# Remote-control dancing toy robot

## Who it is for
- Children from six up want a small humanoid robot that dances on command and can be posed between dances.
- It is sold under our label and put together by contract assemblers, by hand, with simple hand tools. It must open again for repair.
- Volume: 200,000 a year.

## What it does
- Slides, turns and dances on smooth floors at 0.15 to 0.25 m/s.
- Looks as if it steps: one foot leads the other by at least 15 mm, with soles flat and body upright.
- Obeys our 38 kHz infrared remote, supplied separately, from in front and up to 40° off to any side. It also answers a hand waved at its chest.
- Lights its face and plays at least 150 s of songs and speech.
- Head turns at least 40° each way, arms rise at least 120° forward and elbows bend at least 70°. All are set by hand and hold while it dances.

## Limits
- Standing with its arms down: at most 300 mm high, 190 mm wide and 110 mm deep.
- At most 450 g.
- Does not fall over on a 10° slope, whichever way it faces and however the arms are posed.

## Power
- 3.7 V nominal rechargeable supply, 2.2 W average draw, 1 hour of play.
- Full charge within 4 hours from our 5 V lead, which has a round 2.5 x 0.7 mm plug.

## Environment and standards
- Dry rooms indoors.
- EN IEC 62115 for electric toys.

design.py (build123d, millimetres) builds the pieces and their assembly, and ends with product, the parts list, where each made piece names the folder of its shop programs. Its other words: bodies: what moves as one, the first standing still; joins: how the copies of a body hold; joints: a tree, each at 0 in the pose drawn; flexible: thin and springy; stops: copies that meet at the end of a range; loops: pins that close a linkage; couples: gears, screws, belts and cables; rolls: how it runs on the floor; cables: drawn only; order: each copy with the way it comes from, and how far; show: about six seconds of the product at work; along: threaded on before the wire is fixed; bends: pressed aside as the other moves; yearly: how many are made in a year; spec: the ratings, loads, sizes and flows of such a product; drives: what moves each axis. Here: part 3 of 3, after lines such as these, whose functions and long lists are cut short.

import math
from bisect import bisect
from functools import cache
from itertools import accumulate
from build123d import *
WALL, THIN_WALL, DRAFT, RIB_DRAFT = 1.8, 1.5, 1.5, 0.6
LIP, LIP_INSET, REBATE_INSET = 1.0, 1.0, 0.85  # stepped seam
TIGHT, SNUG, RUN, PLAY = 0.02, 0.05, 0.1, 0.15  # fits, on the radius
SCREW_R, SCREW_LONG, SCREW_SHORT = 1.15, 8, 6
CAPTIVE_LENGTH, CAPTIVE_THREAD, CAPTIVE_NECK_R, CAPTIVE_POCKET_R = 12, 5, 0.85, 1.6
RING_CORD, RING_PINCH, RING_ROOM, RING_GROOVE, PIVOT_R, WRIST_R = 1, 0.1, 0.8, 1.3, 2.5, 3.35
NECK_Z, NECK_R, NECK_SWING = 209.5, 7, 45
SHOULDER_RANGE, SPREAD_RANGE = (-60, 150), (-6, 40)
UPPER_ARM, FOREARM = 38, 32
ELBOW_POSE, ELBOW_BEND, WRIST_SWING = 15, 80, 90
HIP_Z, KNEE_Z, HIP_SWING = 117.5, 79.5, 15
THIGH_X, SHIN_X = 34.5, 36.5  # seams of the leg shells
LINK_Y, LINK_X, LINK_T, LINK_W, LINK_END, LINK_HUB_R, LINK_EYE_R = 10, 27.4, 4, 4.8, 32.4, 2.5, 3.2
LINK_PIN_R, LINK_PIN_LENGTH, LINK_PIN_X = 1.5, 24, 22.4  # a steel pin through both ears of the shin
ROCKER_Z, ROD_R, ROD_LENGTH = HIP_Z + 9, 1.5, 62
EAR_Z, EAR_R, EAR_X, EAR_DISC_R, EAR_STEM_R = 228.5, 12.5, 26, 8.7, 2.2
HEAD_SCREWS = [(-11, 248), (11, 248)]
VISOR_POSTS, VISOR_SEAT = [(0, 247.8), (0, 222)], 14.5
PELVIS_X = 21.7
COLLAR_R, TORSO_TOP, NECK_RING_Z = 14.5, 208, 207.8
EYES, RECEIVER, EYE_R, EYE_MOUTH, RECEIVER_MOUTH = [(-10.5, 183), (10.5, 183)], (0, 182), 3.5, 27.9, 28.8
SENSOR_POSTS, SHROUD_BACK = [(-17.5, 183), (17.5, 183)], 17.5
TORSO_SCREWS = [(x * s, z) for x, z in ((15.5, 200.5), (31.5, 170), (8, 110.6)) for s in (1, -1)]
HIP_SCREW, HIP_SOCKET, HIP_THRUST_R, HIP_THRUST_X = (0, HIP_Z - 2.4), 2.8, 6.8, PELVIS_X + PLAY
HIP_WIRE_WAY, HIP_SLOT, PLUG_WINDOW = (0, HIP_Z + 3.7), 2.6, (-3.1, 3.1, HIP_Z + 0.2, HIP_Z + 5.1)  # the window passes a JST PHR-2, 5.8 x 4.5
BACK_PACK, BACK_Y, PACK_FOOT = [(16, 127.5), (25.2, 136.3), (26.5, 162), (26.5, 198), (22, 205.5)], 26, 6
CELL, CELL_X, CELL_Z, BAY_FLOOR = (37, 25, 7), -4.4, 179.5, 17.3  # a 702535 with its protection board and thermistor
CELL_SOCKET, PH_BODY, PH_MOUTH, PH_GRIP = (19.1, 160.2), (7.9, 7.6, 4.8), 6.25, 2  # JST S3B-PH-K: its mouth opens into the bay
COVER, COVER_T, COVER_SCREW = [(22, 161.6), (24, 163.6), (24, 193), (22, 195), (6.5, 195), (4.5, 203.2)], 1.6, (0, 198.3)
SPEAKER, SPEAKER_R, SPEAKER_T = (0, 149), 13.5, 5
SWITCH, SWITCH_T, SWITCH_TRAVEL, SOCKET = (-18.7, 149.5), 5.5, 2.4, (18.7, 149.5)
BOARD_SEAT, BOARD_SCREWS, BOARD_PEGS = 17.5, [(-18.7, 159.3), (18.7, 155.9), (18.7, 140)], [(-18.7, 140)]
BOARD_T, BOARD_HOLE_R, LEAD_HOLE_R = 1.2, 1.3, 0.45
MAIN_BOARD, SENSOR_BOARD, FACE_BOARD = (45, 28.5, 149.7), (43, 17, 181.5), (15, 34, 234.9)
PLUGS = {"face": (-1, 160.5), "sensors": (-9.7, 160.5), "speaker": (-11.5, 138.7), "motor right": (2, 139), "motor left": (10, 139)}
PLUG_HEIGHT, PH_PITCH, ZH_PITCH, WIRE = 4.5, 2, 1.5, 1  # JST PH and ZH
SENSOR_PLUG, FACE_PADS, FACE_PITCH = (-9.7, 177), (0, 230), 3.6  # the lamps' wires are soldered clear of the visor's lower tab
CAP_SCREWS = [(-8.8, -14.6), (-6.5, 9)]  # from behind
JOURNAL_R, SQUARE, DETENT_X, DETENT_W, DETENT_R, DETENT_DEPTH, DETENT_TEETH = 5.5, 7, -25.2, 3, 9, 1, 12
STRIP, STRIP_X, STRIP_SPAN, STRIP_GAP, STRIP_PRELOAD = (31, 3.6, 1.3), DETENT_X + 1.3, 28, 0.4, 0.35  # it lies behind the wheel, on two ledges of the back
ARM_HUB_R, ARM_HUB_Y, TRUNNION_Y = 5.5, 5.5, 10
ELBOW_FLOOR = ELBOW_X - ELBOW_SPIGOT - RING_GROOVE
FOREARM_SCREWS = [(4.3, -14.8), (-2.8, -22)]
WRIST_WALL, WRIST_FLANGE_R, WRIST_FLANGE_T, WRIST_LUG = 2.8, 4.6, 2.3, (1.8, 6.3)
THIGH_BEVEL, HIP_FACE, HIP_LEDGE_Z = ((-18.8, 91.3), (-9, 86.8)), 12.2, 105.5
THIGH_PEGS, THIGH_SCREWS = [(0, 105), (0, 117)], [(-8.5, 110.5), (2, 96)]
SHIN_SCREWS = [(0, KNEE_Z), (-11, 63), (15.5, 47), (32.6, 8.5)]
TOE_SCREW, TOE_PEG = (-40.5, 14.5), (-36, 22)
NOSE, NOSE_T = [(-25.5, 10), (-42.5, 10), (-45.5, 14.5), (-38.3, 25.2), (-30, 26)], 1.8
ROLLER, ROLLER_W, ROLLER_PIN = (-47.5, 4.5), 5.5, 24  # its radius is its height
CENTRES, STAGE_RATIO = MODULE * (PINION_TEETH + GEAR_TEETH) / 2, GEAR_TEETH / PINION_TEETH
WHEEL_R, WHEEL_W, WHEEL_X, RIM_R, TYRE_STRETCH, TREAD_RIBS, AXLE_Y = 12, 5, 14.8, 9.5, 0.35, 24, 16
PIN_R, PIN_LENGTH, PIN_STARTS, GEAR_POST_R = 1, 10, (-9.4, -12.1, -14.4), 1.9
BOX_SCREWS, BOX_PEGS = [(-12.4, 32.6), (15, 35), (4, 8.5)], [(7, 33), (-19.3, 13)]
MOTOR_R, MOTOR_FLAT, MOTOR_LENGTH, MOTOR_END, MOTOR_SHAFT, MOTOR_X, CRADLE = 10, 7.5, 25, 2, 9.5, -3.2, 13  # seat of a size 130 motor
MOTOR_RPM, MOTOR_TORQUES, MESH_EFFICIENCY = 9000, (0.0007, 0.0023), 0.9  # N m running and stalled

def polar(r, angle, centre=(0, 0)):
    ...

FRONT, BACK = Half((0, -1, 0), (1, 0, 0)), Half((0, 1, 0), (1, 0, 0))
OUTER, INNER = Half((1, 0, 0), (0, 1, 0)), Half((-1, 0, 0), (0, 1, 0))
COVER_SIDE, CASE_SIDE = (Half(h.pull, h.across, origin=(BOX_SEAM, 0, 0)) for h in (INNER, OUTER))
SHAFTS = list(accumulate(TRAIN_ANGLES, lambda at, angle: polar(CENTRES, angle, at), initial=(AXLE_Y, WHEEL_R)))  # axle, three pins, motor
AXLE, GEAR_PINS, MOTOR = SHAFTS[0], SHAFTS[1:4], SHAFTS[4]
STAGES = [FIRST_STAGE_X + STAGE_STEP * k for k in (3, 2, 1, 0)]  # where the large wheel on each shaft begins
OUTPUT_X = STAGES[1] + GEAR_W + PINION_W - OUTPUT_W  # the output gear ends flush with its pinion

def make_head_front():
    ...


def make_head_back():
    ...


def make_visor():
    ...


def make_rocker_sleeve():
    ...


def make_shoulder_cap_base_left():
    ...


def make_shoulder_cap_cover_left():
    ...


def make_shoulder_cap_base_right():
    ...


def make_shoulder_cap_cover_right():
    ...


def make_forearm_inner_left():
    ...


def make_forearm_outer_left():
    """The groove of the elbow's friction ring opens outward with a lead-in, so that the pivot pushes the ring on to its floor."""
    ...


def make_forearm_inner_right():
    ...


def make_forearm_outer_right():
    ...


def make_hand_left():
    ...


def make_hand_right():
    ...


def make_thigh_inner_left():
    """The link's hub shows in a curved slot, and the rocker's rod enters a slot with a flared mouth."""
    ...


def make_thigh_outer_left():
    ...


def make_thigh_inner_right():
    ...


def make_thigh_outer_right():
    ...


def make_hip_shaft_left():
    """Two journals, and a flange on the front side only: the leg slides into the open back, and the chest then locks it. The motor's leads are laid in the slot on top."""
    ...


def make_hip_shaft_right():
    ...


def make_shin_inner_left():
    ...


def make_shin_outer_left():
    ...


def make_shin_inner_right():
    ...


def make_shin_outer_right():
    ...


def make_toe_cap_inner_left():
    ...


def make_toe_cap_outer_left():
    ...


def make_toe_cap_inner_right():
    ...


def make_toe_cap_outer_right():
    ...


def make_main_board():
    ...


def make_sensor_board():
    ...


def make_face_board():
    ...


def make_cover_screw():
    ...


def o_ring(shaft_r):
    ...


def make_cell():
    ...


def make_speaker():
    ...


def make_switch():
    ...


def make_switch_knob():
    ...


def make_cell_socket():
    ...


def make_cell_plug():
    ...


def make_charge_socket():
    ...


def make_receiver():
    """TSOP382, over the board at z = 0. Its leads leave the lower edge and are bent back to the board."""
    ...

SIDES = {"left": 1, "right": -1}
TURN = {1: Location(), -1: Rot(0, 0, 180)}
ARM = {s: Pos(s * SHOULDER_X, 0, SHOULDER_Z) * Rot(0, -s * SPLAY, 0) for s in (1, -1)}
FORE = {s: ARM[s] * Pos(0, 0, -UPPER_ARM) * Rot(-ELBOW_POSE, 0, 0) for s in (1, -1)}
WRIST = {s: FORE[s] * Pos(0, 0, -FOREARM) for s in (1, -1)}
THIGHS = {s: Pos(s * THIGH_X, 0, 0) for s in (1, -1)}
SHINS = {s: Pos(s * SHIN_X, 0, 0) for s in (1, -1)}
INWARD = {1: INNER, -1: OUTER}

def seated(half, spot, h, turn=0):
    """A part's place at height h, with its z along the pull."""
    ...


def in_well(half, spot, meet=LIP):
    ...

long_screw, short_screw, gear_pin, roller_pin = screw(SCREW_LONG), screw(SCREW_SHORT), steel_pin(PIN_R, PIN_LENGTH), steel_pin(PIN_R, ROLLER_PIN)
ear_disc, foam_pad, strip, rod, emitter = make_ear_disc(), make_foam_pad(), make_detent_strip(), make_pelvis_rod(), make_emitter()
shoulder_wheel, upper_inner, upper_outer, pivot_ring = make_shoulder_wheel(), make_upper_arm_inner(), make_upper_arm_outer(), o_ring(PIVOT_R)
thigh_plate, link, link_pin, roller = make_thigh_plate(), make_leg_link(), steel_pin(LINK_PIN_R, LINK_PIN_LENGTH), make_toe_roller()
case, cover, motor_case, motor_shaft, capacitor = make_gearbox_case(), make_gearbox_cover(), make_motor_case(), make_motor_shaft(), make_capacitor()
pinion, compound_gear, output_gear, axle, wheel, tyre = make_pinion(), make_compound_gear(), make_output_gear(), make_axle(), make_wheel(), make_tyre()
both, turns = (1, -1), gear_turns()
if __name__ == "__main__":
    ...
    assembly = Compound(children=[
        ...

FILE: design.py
        seated(BACK, (0, SENSOR_BOARD[2]), -SHROUD_BACK) * make_sensor_board(),  # Sensor board-1
        *[seated(FRONT, p, SHROUD_BACK) * emitter for p in EYES],  # Infrared emitter
        seated(FRONT, RECEIVER, SHROUD_BACK) * make_receiver(),  # Infrared receiver-1
        seated(FRONT, (0, MAIN_BOARD[2]), -BOARD_SEAT) * make_main_board(),  # Main board-1
        seated(BACK, SWITCH, BOARD_SEAT, 180) * make_switch(),  # Power switch-1
        seated(BACK, (SWITCH[0], SWITCH[1] + SWITCH_TRAVEL / 2), BOARD_SEAT) * make_switch_knob(),  # Switch knob-1
        seated(BACK, CELL_SOCKET, BOARD_SEAT, 180) * make_cell_socket(),  # Cell socket-1
        seated(BACK, CELL_SOCKET, BOARD_SEAT, 180) * make_cell_plug(),  # Cell plug-1
        seated(BACK, SOCKET, BOARD_SEAT) * make_charge_socket(),  # Charge socket-1
        seated(FRONT, SPEAKER, WALL - BACK_Y) * make_speaker(),  # Speaker-1
        seated(BACK, (CELL_X, CELL_Z), BAY_FLOOR) * make_cell(),  # Cell-1
        seated(BACK, SPEAKER, BOARD_SEAT) * foam_pad,  # Foam pad-1
        seated(FRONT, (0, CELL_Z), -BACK_Y) * foam_pad,  # Foam pad-2
        *[ARM[s] * seated(OUTER, (DETENT_R + STRIP_GAP, 0), s * STRIP_X, 90) * strip for s in both],  # Detent strip
        seated(OUTER, (LINK_Y, HIP_Z), -ROD_LENGTH / 2) * rod,  # Pelvis rod-1
        seated(OUTER, (0, ROCKER_Z), -ROD_LENGTH / 2) * rod,  # Pelvis rod-2
        Pos(0, 0, ROCKER_Z) * make_rocker_sleeve(),  # Rocker sleeve-1
        Location() * make_head_front(),  # Head front-1
        Location() * make_head_back(),  # Head back-1
        Location() * make_visor(),  # Visor-1
        seated(FRONT, (0, FACE_BOARD[2]), VISOR_SEAT - THIN_WALL - BOARD_T) * make_face_board(),  # Face board-1
        *[seated(half, (0, EAR_Z), EAR_X) * ear_disc for half in (OUTER, INNER)],  # Ear disc
        *[ARM[s] * TURN[s] * Rot(sum(SHOULDER_RANGE) * (s < 0), 0, 0) * shoulder_wheel for s in both],  # Shoulder wheel
        ARM[1] * make_shoulder_cap_base_left(),  # Shoulder cap base left-1
        ARM[1] * make_shoulder_cap_cover_left(),  # Shoulder cap cover left-1
        ARM[-1] * make_shoulder_cap_base_right(),  # Shoulder cap base right-1
        ARM[-1] * make_shoulder_cap_cover_right(),  # Shoulder cap cover right-1
        *[ARM[s] * TURN[s] * upper_inner for s in both],  # Upper arm inner
        *[ARM[s] * TURN[s] * upper_outer for s in both],  # Upper arm outer
        FORE[1] * make_forearm_inner_left(),  # Forearm inner left-1
        FORE[1] * make_forearm_outer_left(),  # Forearm outer left-1
        FORE[-1] * make_forearm_inner_right(),  # Forearm inner right-1
        FORE[-1] * make_forearm_outer_right(),  # Forearm outer right-1
        WRIST[1] * make_hand_left(),  # Hand left-1
        WRIST[-1] * make_hand_right(),  # Hand right-1
        Location() * make_hip_shaft_left(),  # Hip shaft left-1
        Location() * make_hip_shaft_right(),  # Hip shaft right-1
        THIGHS[1] * make_thigh_inner_left(),  # Thigh inner left-1
        THIGHS[1] * make_thigh_outer_left(),  # Thigh outer left-1
        THIGHS[-1] * make_thigh_inner_right(),  # Thigh inner right-1
        THIGHS[-1] * make_thigh_outer_right(),  # Thigh outer right-1
        *[THIGHS[s] * TURN[s] * thigh_plate for s in both],  # Thigh plate
        *[Pos(0, LINK_Y, 0) * TURN[s] * link for s in both],  # Leg link
        *[TURN[s] * seated(OUTER, (s * LINK_Y, KNEE_Z), LINK_PIN_X) * link_pin for s in both],  # Link pin
        SHINS[1] * make_shin_inner_left(),  # Shin inner left-1
        SHINS[1] * make_shin_outer_left(),  # Shin outer left-1
        SHINS[-1] * make_shin_inner_right(),  # Shin inner right-1
        SHINS[-1] * make_shin_outer_right(),  # Shin outer right-1
        SHINS[1] * make_toe_cap_inner_left(),  # Toe cap inner left-1
        SHINS[1] * make_toe_cap_outer_left(),  # Toe cap outer left-1
        SHINS[-1] * make_toe_cap_inner_right(),  # Toe cap inner right-1
        SHINS[-1] * make_toe_cap_outer_right(),  # Toe cap outer right-1
        *[SHINS[s] * seated(OUTER, ROLLER, 0) * roller for s in both],  # Toe roller
        *[SHINS[s] * seated(OUTER, ROLLER, -ROLLER_PIN / 2) * roller_pin for s in both],  # Roller pin
        *[SHINS[s] * case for s in both],  # Gearbox case
        *[SHINS[s] * cover for s in both],  # Gearbox cover
        *[SHINS[s] * seated(INNER, MOTOR, -MOTOR_X, 90) * motor_case for s in both],  # Motor case
        *[SHINS[s] * seated(INNER, MOTOR, -MOTOR_X) * motor_shaft for s in both],  # Motor shaft
        *[SHINS[s] * seated(BACK, (MOTOR_X + MOTOR_LENGTH - 4, MOTOR[1]), MOTOR[0] + MOTOR_FLAT, -90) * capacitor for s in both],  # Motor capacitor
        *[SHINS[s] * seated(OUTER, MOTOR, MOTOR_X - MOTOR_SHAFT, turns[4]) * pinion for s in both],  # Pinion
        *[SHINS[s] * seated(OUTER, SHAFTS[k], STAGES[k], turns[k]) * compound_gear for s in both for k in (1, 2, 3)],  # Compound gear
        *[SHINS[s] * seated(OUTER, p, x) * gear_pin for s in both for p, x in zip(GEAR_PINS, PIN_STARTS)],  # Gear pin
        *[SHINS[s] * seated(OUTER, AXLE, OUTPUT_X) * output_gear for s in both],  # Output gear
        *[SHINS[s] * seated(OUTER, AXLE, 0) * axle for s in both],  # Axle
        *[SHINS[s] * seated(half, AXLE, WHEEL_X) * wheel for s in both for half in (OUTER, INNER)],  # Wheel
        *[SHINS[s] * seated(half, AXLE, WHEEL_X + 0.9) * tyre for s in both for half in (OUTER, INNER)],  # Tyre
        Pos(0, 0, NECK_RING_Z) * o_ring(NECK_R),  # Neck ring-1
        *[ARM[s] * seated(FRONT, (0, 0), ARM_HUB_Y + PLAY + 0.7) * pivot_ring for s in both],  # Shoulder ring
        *[FORE[s] * seated(INWARD[-s], (0, 0), ELBOW_FLOOR + 0.6) * pivot_ring for s in both],  # Elbow ring
        *[WRIST[s] * Pos(0, 0, WRIST_WALL - 0.6) * o_ring(WRIST_R) for s in both],  # Wrist ring
        *[in_well(BACK, p) * long_screw for p in TORSO_SCREWS],  # Torso screw
        *[in_well(BACK, p) * long_screw for p in HEAD_SCREWS],  # Head screw
        *[seated(BACK, p, BOARD_T - SHROUD_BACK) * long_screw for p in SENSOR_POSTS],  # Sensor screw
        *[seated(BACK, p, BOARD_T + THIN_WALL - VISOR_SEAT) * long_screw for p in VISOR_POSTS],  # Visor screw
        *[seated(FRONT, p, BOARD_T - BOARD_SEAT) * short_screw for p in BOARD_SCREWS],  # Board screw
        seated(BACK, COVER_SCREW, BACK_Y + COVER_T) * make_cover_screw(),  # Cover screw-1
        *[ARM[s] * in_well(BACK, (s * x, z)) * long_screw for s in both for x, z in CAP_SCREWS],  # Shoulder screw
        *[ARM[s] * in_well(INWARD[s], (0, -UPPER_ARM)) * long_screw for s in both],  # Elbow screw
        *[FORE[s] * in_well(INWARD[s], p) * long_screw for s in both for p in FOREARM_SCREWS],  # Forearm screw
        *[THIGHS[s] * seated(INWARD[-s], HIP_SCREW, HIP_SOCKET + WALL - HIP_FACE) * long_screw for s in both],  # Hip screw
        *[THIGHS[s] * in_well(INWARD[s], p) * long_screw for s in both for p in THIGH_SCREWS],  # Thigh screw
        *[SHINS[s] * in_well(INWARD[s], p) * long_screw for s in both for p in SHIN_SCREWS],  # Shin screw
        *[SHINS[s] * in_well(INWARD[s], TOE_SCREW, NOSE_T) * long_screw for s in both],  # Toe screw
        *[SHINS[s] * in_well(COVER_SIDE, p) * long_screw for s in both for p in BOX_SCREWS],  # Gearbox screw
    ])


def copies(name, *numbers):
    return [f"{name}-{n}" for n in numbers]


def each(name, side, count=1):
    """The copies of a shared piece on one side: the left ones come first."""
    first = count * (side == "right") + 1
    return copies(name, *range(first, first + count))


def point(place, *local):
    return [round(v, 3) for v in (place * Pos(*local)).position]


def way(place, *local):
    return [round(v, 5) for v in (place * Pos(*local)).position - place.position]


def made(names, material, finish):
    return {name: {"folder": name.lower().replace(" ", "_"), "material": material, "finish": finish} for name in names}


def handed(*names):
    return [f"{name} {side}" for name in names for side in SIDES]


def put(what, direction=None, travel=30, **more):
    return {"put": [what] if isinstance(what, str) else what, **({"from": list(direction), "travel": travel} if direction else {}), **more}


WHITE, TEAL, BLACK, NATURAL = "white plastic", "#35c4a0 plastic", "black plastic", "#ece6d2 plastic"
MOTOR_NAME, SWITCH_NAME = "brushed DC motor, size 130, 3.7 V 1.5 W, 9000 rpm", "slide switch SPDT, 2.54 pitch, 2 A"
X, Y, Z = Vector(1, 0, 0), Vector(0, 1, 0), Vector(0, 0, 1)
bodies, joins, joints, stops, loops, couples, drives, order, cables = {"torso": []}, [], [], [], [], [], [], [], []


def hinge(name, on, moves, at, axis, span=None, ends=None, **more):
    joints.append({"name": name, "type": "hinge", "on": on, "moves": moves, "at": list(at), "axis": list(axis), **({"range": list(span)} if span else {}), **more})
    stops.extend({"joint": name, "at": end, "between": pair} for end, pair in zip(span or [], ends or []))


rated, peak = (round(torque * (STAGE_RATIO * MESH_EFFICIENCY) ** 4, 3) for torque in MOTOR_TORQUES)  # at the wheels; the controller ramps each start and reversal
bodies["head"] = ["Head front-1", "Head back-1", "Visor-1", "Face board-1", *copies("Ear disc", 1, 2), *copies("Head screw", 1, 2), *copies("Visor screw", 1, 2)]
bodies["rocker"] = ["Rocker sleeve-1", "Pelvis rod-2"]
neck = ["Head front-1", "Torso front-1"]
hinge("neck", "torso", "head", (0, 0, TORSO_TOP), Z, (-NECK_SWING, NECK_SWING), [neck] * 2, holds_by=["Neck ring-1", "Head front-1"])
hinge("rocker", "torso", "rocker", (0, 0, ROCKER_Z), Z, (-6, 6))  # the hips' stops end its swing
bodies["knob"], switch = ["Switch knob-1"], ["Switch knob-1", "Power switch-1"]
joints.append({"name": "power", "type": "slide", "on": "torso", "moves": "knob", "at": [SWITCH[0], BACK_Y, SWITCH[1]], "axis": list(Z), "range": [-SWITCH_TRAVEL, 0], "holds_by": switch})
stops += [{"joint": "power", "at": end, "between": switch} for end in (-SWITCH_TRAVEL, 0)]
joins += [["Pelvis rod-2", "Rocker sleeve-1", "press"], ["Infrared receiver-1", "Sensor board-1", "solder"], ["Power switch-1", "Main board-1", "solder"], ["Charge socket-1", "Main board-1", "solder"],
          ["Cell socket-1", "Main board-1", "solder"], ["Cell plug-1", "Cell socket-1", "press"], ["Foam pad-1", "Main board-1", "glue"], ["Foam pad-2", "Battery cover-1", "glue"]]

for side, s in SIDES.items():
    one = lambda name: each(name, side)[0]
    own = lambda name: f"{name} {side}-1"
    out, inward = X * s, X * -s
    arm_out = Vector(way(ARM[s], s, 0, 0))
    shoulder, upper, fore, hand, thigh, shin_, link_, axle_, rotor, roller_ = (f"{n} {side}" for n in ("shoulder", "upper arm", "forearm", "hand", "thigh", "shin", "link", "axle", "rotor", "roller"))
    gears, pins, wheels, tyres = each("Compound gear", side, 3), each("Gear pin", side, 3), each("Wheel", side, 2), each("Tyre", side, 2)
    bodies[shoulder] = [one("Shoulder wheel"), own("Shoulder cap base"), own("Shoulder cap cover"), *each("Shoulder screw", side, 2)]
    bodies[upper] = [one(n) for n in ("Upper arm inner", "Upper arm outer", "Elbow screw", "Shoulder ring")]
    bodies[fore] = [own("Forearm inner"), own("Forearm outer"), one("Elbow ring"), *each("Forearm screw", side, 2)]
    bodies[hand] = [own("Hand"), one("Wrist ring")]
    bodies[thigh] = [own("Thigh inner"), own("Thigh outer"), own("Hip shaft"), one("Thigh plate"), one("Hip screw"), *each("Thigh screw", side, 2)]
    bodies[shin_] = [*(own(n) for n in ("Shin inner", "Shin outer", "Toe cap inner", "Toe cap outer")), *pins, *each("Shin screw", side, 4), *each("Gearbox screw", side, 3),
                     *(one(n) for n in ("Gearbox case", "Gearbox cover", "Motor case", "Motor capacitor", "Link pin", "Roller pin", "Toe screw"))]
    bodies[link_], bodies[roller_] = [one("Leg link")], [one("Toe roller")]
    bodies[axle_], bodies[rotor] = [one("Axle"), one("Output gear"), *wheels, *tyres], [one("Motor shaft"), one("Pinion")]

    spread = [one("Upper arm inner"), own("Shoulder cap base")], [one("Upper arm outer"), own("Shoulder cap base")]
    elbow, wrist = [own("Forearm inner"), one("Upper arm inner")], [own("Hand"), own("Forearm inner")]
    hinge(shoulder, "torso", shoulder, point(ARM[s], 0, 0, 0), way(ARM[s], -1, 0, 0), SHOULDER_RANGE, [[one("Shoulder wheel"), "Torso back-1"]] * 2, holds_by=[one("Detent strip"), one("Shoulder wheel")])
    hinge(f"arm spread {side}", shoulder, upper, point(ARM[s], 0, 0, 0), Y * -s, SPREAD_RANGE, spread, holds_by=[one("Shoulder ring"), own("Shoulder cap base")])
    hinge(f"elbow {side}", upper, fore, point(FORE[s], 0, 0, 0), way(ARM[s], -1, 0, 0), (-ELBOW_POSE, ELBOW_BEND - ELBOW_POSE), [elbow] * 2, holds_by=[one("Elbow ring"), one("Upper arm outer")])
    hinge(f"wrist {side}", fore, hand, point(WRIST[s], 0, 0, 0), way(WRIST[s], 0, 0, s), (-WRIST_SWING, WRIST_SWING), [wrist] * 2, holds_by=[one("Wrist ring"), own("Forearm inner")])
    # What swings a hip is its foot, which the wheels roll ahead of the other or behind it: "load"
    hinge(f"hip {side}", "torso", thigh, (s * PELVIS_X, 0, HIP_Z), -X, (-HIP_SWING, HIP_SWING), [[own("Hip shaft"), "Torso front-1"]] * 2, holds_by="load")
    hinge(f"knee {side}", thigh, shin_, (s * THIGH_X, 0, KNEE_Z), X, (-HIP_SWING, HIP_SWING))
    hinge(link_, "torso", link_, (s * LINK_X, LINK_Y, HIP_Z), -X, (-HIP_SWING, HIP_SWING))
    hinge(f"wheels {side}", shin_, axle_, (s * SHIN_X, *AXLE), X)
    hinge(roller_, shin_, roller_, (s * SHIN_X, *ROLLER), X)
    loops.append({"between": [link_, shin_], "at": [s * LINK_X, LINK_Y, KNEE_Z], "axis": list(X)})
    eye = Vector(s * (THIGH_X - HIP_FACE + WALL / 2), 0, ROCKER_Z - HIP_Z)  # from where the hip's and the rocker's axes cross
    loops.append({"between": [thigh, "rocker"], "type": "slot", "at": list(eye + Z * HIP_Z), "axis": list(X), "along": list(eye.cross(Y * s).normalized())})
    train = [(f"wheels {side}", one("Output gear")), *((f"gear {3 - k} {side}", g) for k, g in enumerate(gears)), (rotor, one("Pinion"))]
    for (driven, wheel_), (name, gear), spot in zip(train, train[1:], SHAFTS[1:]):
        bodies.setdefault(name, [gear])
        hinge(name, shin_, name, (s * SHIN_X, *spot), X)
        couples.append({"follows": name, "drive": driven, "ratio": -STAGE_RATIO, "between": [gear, wheel_]})
    drives.append({"joint": f"wheels {side}", "by": [one("Motor case"), one("Motor shaft")], "rated": rated, "peak": peak, "speed": round(6 * MOTOR_RPM / STAGE_RATIO**4)})

    # The O-rings only sit tight on their pegs or in their seats, and slip on either face; the capacitor is soldered across the motor's terminals, not to its can
    joins += [[own("Flank plate"), "Torso front-1", "glue"], [one("Infrared emitter"), "Sensor board-1", "solder"], [one("Thigh plate"), own("Thigh outer"), "glue"],
              [one("Shoulder ring"), one("Upper arm outer"), "press"], [one("Elbow ring"), own("Forearm outer"), "press"], [one("Wrist ring"), own("Hand"), "press"],
              [one("Motor case"), one("Gearbox case"), "press"], [one("Motor capacitor"), one("Motor case"), "solder"], [one("Pinion"), one("Motor shaft"), "press"],
              [one("Output gear"), one("Axle"), "press"], *([w, one("Axle"), "press"] for w in wheels), *([t, w, "press"] for t, w in zip(tyres, wheels))]

    order += [
        {"group": f"motor {side}", "steps": [put([one("Motor case"), one("Motor shaft")]), put(one("Motor capacitor"), Y, 10)]},
        *({"group": f"wheel {k + 1} {side}", "steps": [put(wheels[k]), put(tyres[k], X * (1 - 2 * k), 10)]} for k in (0, 1)),
        {"group": f"geared axle {side}", "steps": [put(one("Axle")), put(one("Output gear"), -X, 25)]},
        {"group": f"gearbox {side}", "steps": [
            put(one("Gearbox case")), put(f"@motor {side}", X, 40), put(pins, -X, 20), put(f"@geared axle {side}", -X, 50), *(put(g, -X, 20) for g in gears),
            put(one("Pinion"), -X, 15), put(one("Gearbox cover"), -X, 25), put(each("Gearbox screw", side, 3), -X, 20), put(f"@wheel 1 {side}", X, 15), put(f"@wheel 2 {side}", -X, 15)]},
        {"group": f"upper leg {side}", "steps": [
            put(own("Thigh inner")), put(own("Hip shaft"), inward, 20), put(one("Hip screw"), out, 25), put(one("Leg link"), out, 20), put(own("Thigh outer"), out, 20),
            put(each("Thigh screw", side, 2), inward, 35), put(one("Thigh plate"), out, 15)]},
        {"group": f"leg {side}", "steps": [
            put(own("Shin outer")), put(f"@gearbox {side}", inward, 60), put(f"@upper leg {side}", inward, 60), put(one("Link pin"), inward, 40), put(own("Shin inner"), inward, 60),
            put(each("Shin screw", side, 4), inward, 40), put(own("Toe cap outer"), out, 30), put(one("Roller pin"), inward, 40), put(one("Toe roller"), inward, 30), put(own("Toe cap inner"), inward, 30), put(one("Toe screw"), inward, 40)]},
        {"group": f"fist {side}", "steps": [put(own("Hand")), put(one("Wrist ring"), in_place="opened")]},  # the ring is stretched over the flange
        {"group": f"lower arm {side}", "steps": [
            put(own("Forearm outer")), put(f"@fist {side}", -arm_out, 40), put(own("Forearm inner"), -arm_out, 30), put(each("Forearm screw", side, 2), -arm_out, 25), put(one("Elbow ring"), arm_out, 15)]},
        {"group": f"bare arm {side}", "steps": [
            put(one("Upper arm outer")), put(f"@lower arm {side}", -arm_out, 30), put(one("Upper arm inner"), -arm_out, 30), put(one("Elbow screw"), -arm_out, 25), put(one("Shoulder ring"), -Y, 15)]},
        {"group": f"arm {side}", "steps": [
            put(own("Shoulder cap base")), put(f"@bare arm {side}", Y, 30), put(one("Shoulder wheel"), Y, 30), put(own("Shoulder cap cover"), Y, 30), put(each("Shoulder screw", side, 2), Y, 25)]},
    ]

# Each motor comes with its leads and plug: the plug goes through the thigh's window before the hip shaft is fitted, and the leads are laid in the shaft's slot and the knee's notch.
# Each wire is plugged in before its shells close, and the cell's plug goes in on the cell's leads: the order has no steps for wires
order += [
    {"group": "rocker bar", "steps": [put("Rocker sleeve-1"), put("Pelvis rod-2", X, 50)]},
    {"group": "helmet", "steps": [put("Head front-1"), put("Visor-1", Y, 40), put("Face board-1", Y, 30), put(copies("Visor screw", 1, 2), Y, 30), put(copies("Ear disc", 1, 2), Y, 20),
                                  put("Head back-1", Y, 30), put(copies("Head screw", 1, 2), Y, 35), put("Neck ring-1", in_place="opened")]},  # the ring is stretched over the flange
    {"group": "sensors", "steps": [put("Sensor board-1"), put([*copies("Infrared emitter", 1, 2), "Infrared receiver-1"], -Y, 10)]},
    {"group": "chest", "steps": [put("Torso front-1"), put("Sensor shroud-1", Y, 40), put("@sensors", Y, 40), put(copies("Sensor screw", 1, 2), Y, 40), put(["Flank plate left-1", "Flank plate right-1"], -Y, 30)]},
    {"group": "controller", "steps": [put("Main board-1"), put(switch, Y, 15), put(["Charge socket-1", "Cell socket-1", "Foam pad-1"], Y, 15)]},
    {"group": "door", "steps": [put("Battery cover-1"), put("Foam pad-2", -Y, 10)]},
    put("Torso back-1"), put("Speaker-1", -Y, 40), put("@controller", -Y, 40), put(copies("Board screw", 1, 2, 3), -Y, 40), put("Pelvis rod-1", -Y, 30), put("@rocker bar", -Y, 30),
    put("@leg left", X, 50), put("@leg right", -X, 50), put(copies("Detent strip", 1, 2), -Y, 40),
    put("@arm left", -Y, 50), put("@arm right", -Y, 50), put("@helmet", -Y, 50), put("@chest", -Y, 60), put(copies("Torso screw", *range(1, 7)), Y, 40),
    put("Cell plug-1", path=[[0, 0, 6], [0, 20, 0]]), put("Cell-1", Y, 20), put("@door", Y, 20, turn={"at": [0, BACK_Y, COVER[0][1]], "axis": list(X), "angle": -39}), put("Cover screw-1", Y, 15),
]


def loom(colours, *stations):
    """Wires side by side, through stations of (body, place, direction, step from one wire to the next)."""
    for k, colour in enumerate(colours):
        shift = k - (len(colours) - 1) / 2
        cables.append({"d": WIRE, "finish": f"{colour} rubber", "through": [[body, [round(v, 2) for v in Vector(at) + Vector(step) * shift], list(ahead)] for body, at, ahead, step in stations]})


def plug(name, pitch):
    x, z = PLUGS[name]
    return "torso", (x, BOARD_SEAT - BOARD_T - PLUG_HEIGHT, z), Y, X * pitch


PAIR, BESIDE = ("red", "black"), WIRE + 0.1
RISES = {"left": ((10, 4.6, 133), Z, X * 1.5), "right": ((-6.5, 3.2, 135), (0.8, -0.1, 1), (1.1, -0.3, -0.8))}  # clear of the rocker's shelves
for side, s in SIDES.items():
    shin_, thigh, motor_end, knee = f"shin {side}", f"thigh {side}", s * SHIN_X + MOTOR_X + MOTOR_LENGTH, s * (THIGH_X + 3.3)
    loom(PAIR, (shin_, (motor_end - 4.6, MOTOR[0] + MOTOR_FLAT + 0.6, MOTOR[1]), Z, (4.4, 0, 6.5)), (shin_, (motor_end - 8, 1.3, 33), (-0.3, 0, 1), X * BESIDE),
         (shin_, (knee + 1, 4.5, KNEE_Z - 20), (-0.2, 0, 1), X * BESIDE), (thigh, (knee, -0.4, KNEE_Z - 5.8), (0, -0.75, 1), X * BESIDE), (thigh, (knee, -3.7, KNEE_Z + 0.8), Z, X * BESIDE),
         (thigh, (knee - s, -3, HIP_Z - 12), (-0.1 * s, 0.1, 1), (0.8, 0.8 * s, 0)), (thigh, (s * 28.5, *HIP_WIRE_WAY), X * -s, Y * s * BESIDE), (thigh, (s * 16, *HIP_WIRE_WAY), X * -s, Y * s * BESIDE),
         ("torso", (s * 10, 4.5, ROCKER_Z - 0.5), (-0.2 * s, 0.3, 1), (1, 0.5 * s, 0)), ("torso", *RISES[side]), plug(f"motor {side}", PH_PITCH))
loop = [(polar(3.5, angle, (BAY_FLOOR + 4.35, CELL_Z + 7)), polar(1, angle - 90)) for angle in range(180, -1, -45)]  # slack to lift the cell out
loom(("red", "white", "black"), ("torso", (CELL_X + CELL[0] / 2, BAY_FLOOR + 2.6, CELL_Z - 5), X, Y * -BESIDE), ("torso", (20.6, BAY_FLOOR + 1.9, CELL_Z + 0.5), Z, (0.8, -0.8, 0)),
     *(("torso", (20.4, *at), (0, *ahead), X * BESIDE) for at, ahead in loop), ("torso", (20.2, BAY_FLOOR + 7, CELL_Z - 1), (0, -0.15, -1), X * BESIDE), ("torso", (CELL_SOCKET[0], BOARD_SEAT + PH_BODY[2] / 2, CELL_SOCKET[1] + PH_MOUTH + PH_GRIP), -Z, X * PH_PITCH))
loom(PAIR, ("head", (FACE_PADS[0], BOARD_T + THIN_WALL - VISOR_SEAT, FACE_PADS[1]), Y, X * FACE_PITCH), ("head", (0, LIP - 0.4 * WIRE, NECK_Z + 7), -Z, X * BESIDE), ("head", (0, LIP - 0.4 * WIRE, NECK_Z + 4), -Z, X * BESIDE), ("torso", (0, 0, NECK_Z - 10), -Z, X * BESIDE),
     ("torso", (2, 6, CELL_Z + 4), -Z, X * BESIDE), ("torso", (0, 4, 167), -Z, X * BESIDE), plug("face", ZH_PITCH))
loom((*PAIR, "yellow", "green", "blue"), ("torso", (SENSOR_PLUG[0], BOARD_T + PLUG_HEIGHT - SHROUD_BACK, SENSOR_PLUG[1]), Y, X * ZH_PITCH),
     *(("torso", (SENSOR_PLUG[0], *at), (0, *ahead), X * 1.2) for at, ahead in (((-6, 171), (0, -1)), ((-7, 150), (0, -1)), ((-1.5, 144), (1, 0)), ((4, 150), (0, 1)))), plug("sensors", ZH_PITCH))  # slack to lay the chest aside
loom(PAIR, ("torso", (-3, BOARD_SEAT + 3.4, SPEAKER[1] - 9.5), (-0.3, -0.1, -1), X * 3), ("torso", (-7, BOARD_SEAT - 1.5, 133.6), (-0.6, -1, -0.3), (1.1, -0.5, 0)), ("torso", (-13, 8.4, 128.8), (-0.35, -1, 0.05), (1.2, -0.3, 0)),
     ("torso", (-15.5, 3.2, 133.6), (0, 0, 1), X * 1.3), plug("speaker", ZH_PITCH))

# Rails: VBAT 3.7 V from the cell through the plug J1, 1.3 A at full load and up to 2.8 A with both motors stalled. The cell's own protection board cuts off a short circuit, overcharge and deep discharge.
#   VCC, the same behind Q1, a transistor rated 4 A. The power switch works its gate and so stops everything; a plugged-in charging lead shuts it too. VM, the same behind the 0.1 ohm shunt and Q2.
#   VIN 5 V 0.26 A from the charge socket, through a diode against reversed plugs and a resettable fuse with a 5.6 V clamp against wrong adapters, to the charger MCP73833.
#   That reads the cell's thermistor by the third lead of J1, stops outside 0 to 45 C and when its timer runs out, and lights the face lamps from VIN until the cell is full, switched on or off.
# Motors: 0.4 A running, 1 A stalled; each on a bridge DRV8837 (1.8 A), by a pair of wires through knee and hip to J5 (right) and J6 (left), JST PH 2 A.
#   The ATtiny1614 reads the shunt, and stops both bridges when the current has stood 0.3 A above the running one for half a second.
#   Without its help, a comparator on each bridge's own 0.1 ohm shunt latches Q2 open when that motor has drawn over 0.7 A for a second; switching off resets it.
# Infrared emitters (15 mA each) and receiver: three pins of the ATtiny1614, by five wires from the sensor board to J3.
# Face lamps (10 mA): one pin of the ATtiny1614, or the charger, by a pair through the neck to J4. Speaker (0.5 W): the voice chip WTN6170 with 170 s of songs and speech, by a pair to J7.
# It has no brakes, encoders or fans.
product = {
    "name": "Remote-control dancing toy robot",
    "yearly": 200000,
    "pieces": {
        **made(["Torso front", "Torso back", "Battery cover", "Head front", "Head back", "Upper arm inner", "Upper arm outer",
                *handed("Forearm inner", "Forearm outer", "Thigh inner", "Thigh outer", "Shin inner", "Shin outer", "Hip shaft")], "ABS", WHITE),
        **made(["Thigh plate", *handed("Shoulder cap base", "Shoulder cap cover", "Hand", "Flank plate")], "ABS", TEAL),
        **made(["Sensor shroud", "Ear disc", *handed("Toe cap inner", "Toe cap outer")], "ABS", BLACK),
        **made(["Gearbox case", "Gearbox cover"], "ABS", NATURAL),
        **made(["Visor"], "PC", "#1c1416 plastic"),
        **made(["Shoulder wheel", "Rocker sleeve", "Leg link", "Toe roller", "Compound gear", "Output gear"], "acetal (POM)", WHITE),
        **made(["Pinion"], "PA6", NATURAL),
        "Detent strip": {"folder": "detent_strip", "material": "acetal (POM)", "finish": WHITE, "flexible": True},
        **made(["Wheel"], "PP", WHITE),
        **made(["Tyre"], "TPE", "black rubber"),
        **made(["Foam pad"], "foam", "dark grey foam"),
        **made(["Axle"], "cold-heading steel C10C", "zinc steel"),
        **made(["Pelvis rod"], "bolt steel 23MnB4", "zinc steel"),
        **made(["Main board", "Sensor board", "Face board"], "FR4", "green plastic"),
        "Motor case": {"bought": MOTOR_NAME, "finish": "zinc steel", "material": "steel", "grams": 15},
        "Motor shaft": {"bought": MOTOR_NAME, "finish": "steel", "material": "steel", "grams": 0.7},
        "Motor capacitor": {"bought": "ceramic suppression capacitor 100 nF 50 V", "finish": "#c98a3a plastic", "grams": 0.1},
        "Cell": {"bought": "lithium polymer cell 702535, 3.7 V 0.6 Ah, with protection board and 10k NTC thermistor, three leads", "finish": "aluminium", "grams": 12},
        "Cell plug": {"bought": "plug JST PHR-3, 2 A, on the cell's leads", "finish": WHITE, "grams": 0.1},
        "Cell socket": {"bought": "socket JST S3B-PH-K, 2 A", "finish": NATURAL, "grams": 0.2},
        "Speaker": {"bought": "speaker 27 mm, 8 ohm 0.5 W", "finish": "zinc steel", "grams": 4.5},
        "Power switch": {"bought": SWITCH_NAME, "finish": "zinc steel", "grams": 0.45},
        "Switch knob": {"bought": SWITCH_NAME, "finish": BLACK, "grams": 0.05},
        "Charge socket": {"bought": "upright DC socket 2.5 x 0.7, 5 V 0.5 A", "finish": BLACK, "grams": 0.5},
        "Infrared emitter": {"bought": "infrared LED 5 mm, 940 nm, 20 mA", "finish": "#2a2030 plastic", "grams": 0.3},
        "Infrared receiver": {"bought": "infrared receiver module TSOP38238, 38 kHz, 2.5 to 5.5 V", "finish": BLACK, "grams": 0.3},
        **{f"{name} ring": {"bought": f"ORING {2 * (r - RING_PINCH):g}x{RING_CORD}"} for name, r in (("Neck", NECK_R), ("Shoulder", PIVOT_R), ("Elbow", PIVOT_R), ("Wrist", WRIST_R))},
        "Gear pin": {"bought": f"ISO2338 2x{PIN_LENGTH}"},
        "Link pin": {"bought": f"ISO2338 {2 * LINK_PIN_R:g}x{LINK_PIN_LENGTH}"},
        "Roller pin": {"bought": f"ISO2338 2x{ROLLER_PIN}"},
        **{f"{name} screw": {"bought": f"TAPPING 2.3x{SCREW_LONG}"} for name in ("Torso", "Head", "Visor", "Sensor", "Shoulder", "Elbow", "Forearm", "Hip", "Thigh", "Shin", "Toe", "Gearbox")},
        "Cover screw": {"bought": f"captive thread-forming pan head screw 2.3 x {CAPTIVE_LENGTH}, cross recess, necked shank", "finish": "zinc steel", "material": "steel", "grams": 0.4,
                        "threads": [{"male": True, "d": 2 * SCREW_R, "pitch": -1, "from": [0, 0, CAPTIVE_THREAD - CAPTIVE_LENGTH], "to": [0, 0, -CAPTIVE_LENGTH]}]},
        "Board screw": {"bought": f"TAPPING 2.3x{SCREW_SHORT}"},
    },
    "bodies": bodies, "joins": joins, "joints": joints, "stops": stops, "loops": loops, "couples": couples, "drives": drives, "order": order, "cables": cables,
    "bends": [[f"Detent strip-{n}", f"Shoulder wheel-{n}"] for n in (1, 2)],
    "rolls": {"along": [0, -1, 0], "wheels": [[f"{joint} {side}", *each(piece, side, count)] for side in SIDES for joint, piece, count in (("wheels", "Tyre", 2), ("roller", "Toe roller", 1))]},
    "show": [
        {"move": {"hip left": 15, "shoulder left": -30, "shoulder right": 60, "elbow right": 55, "roll": 20}, "seconds": 1},
        {"move": {"hip left": -15, "shoulder left": 60, "shoulder right": -30, "elbow left": 55, "elbow right": 0, "neck": 35, "roll": 50}, "seconds": 1.2},
        {"light": True, "seconds": 0.3},
        {"move": {"hip left": 15, "shoulder left": 120, "shoulder right": 120, "elbow right": 55, "wrist left": 80, "wrist right": 80, "neck": -35, "roll": 80}, "seconds": 1.3},
        {"move": {"hip left": 0, "shoulder left": 0, "shoulder right": 0, "arm spread left": 38, "arm spread right": 38, "wrist left": -60, "wrist right": -60, "neck": 0, "roll": 160}, "seconds": 1.2},
        {"move": {"arm spread left": 0, "arm spread right": 0, "elbow left": 0, "elbow right": 0, "wrist left": 0, "wrist right": 0, "roll": 0}, "seconds": 1.3},
    ],
    "spec": {"size": [172, 108, 266], "grams": 390, "volts": 3.7, "watts": 2.2, "run_hours": 1, "use": "toy"},
}
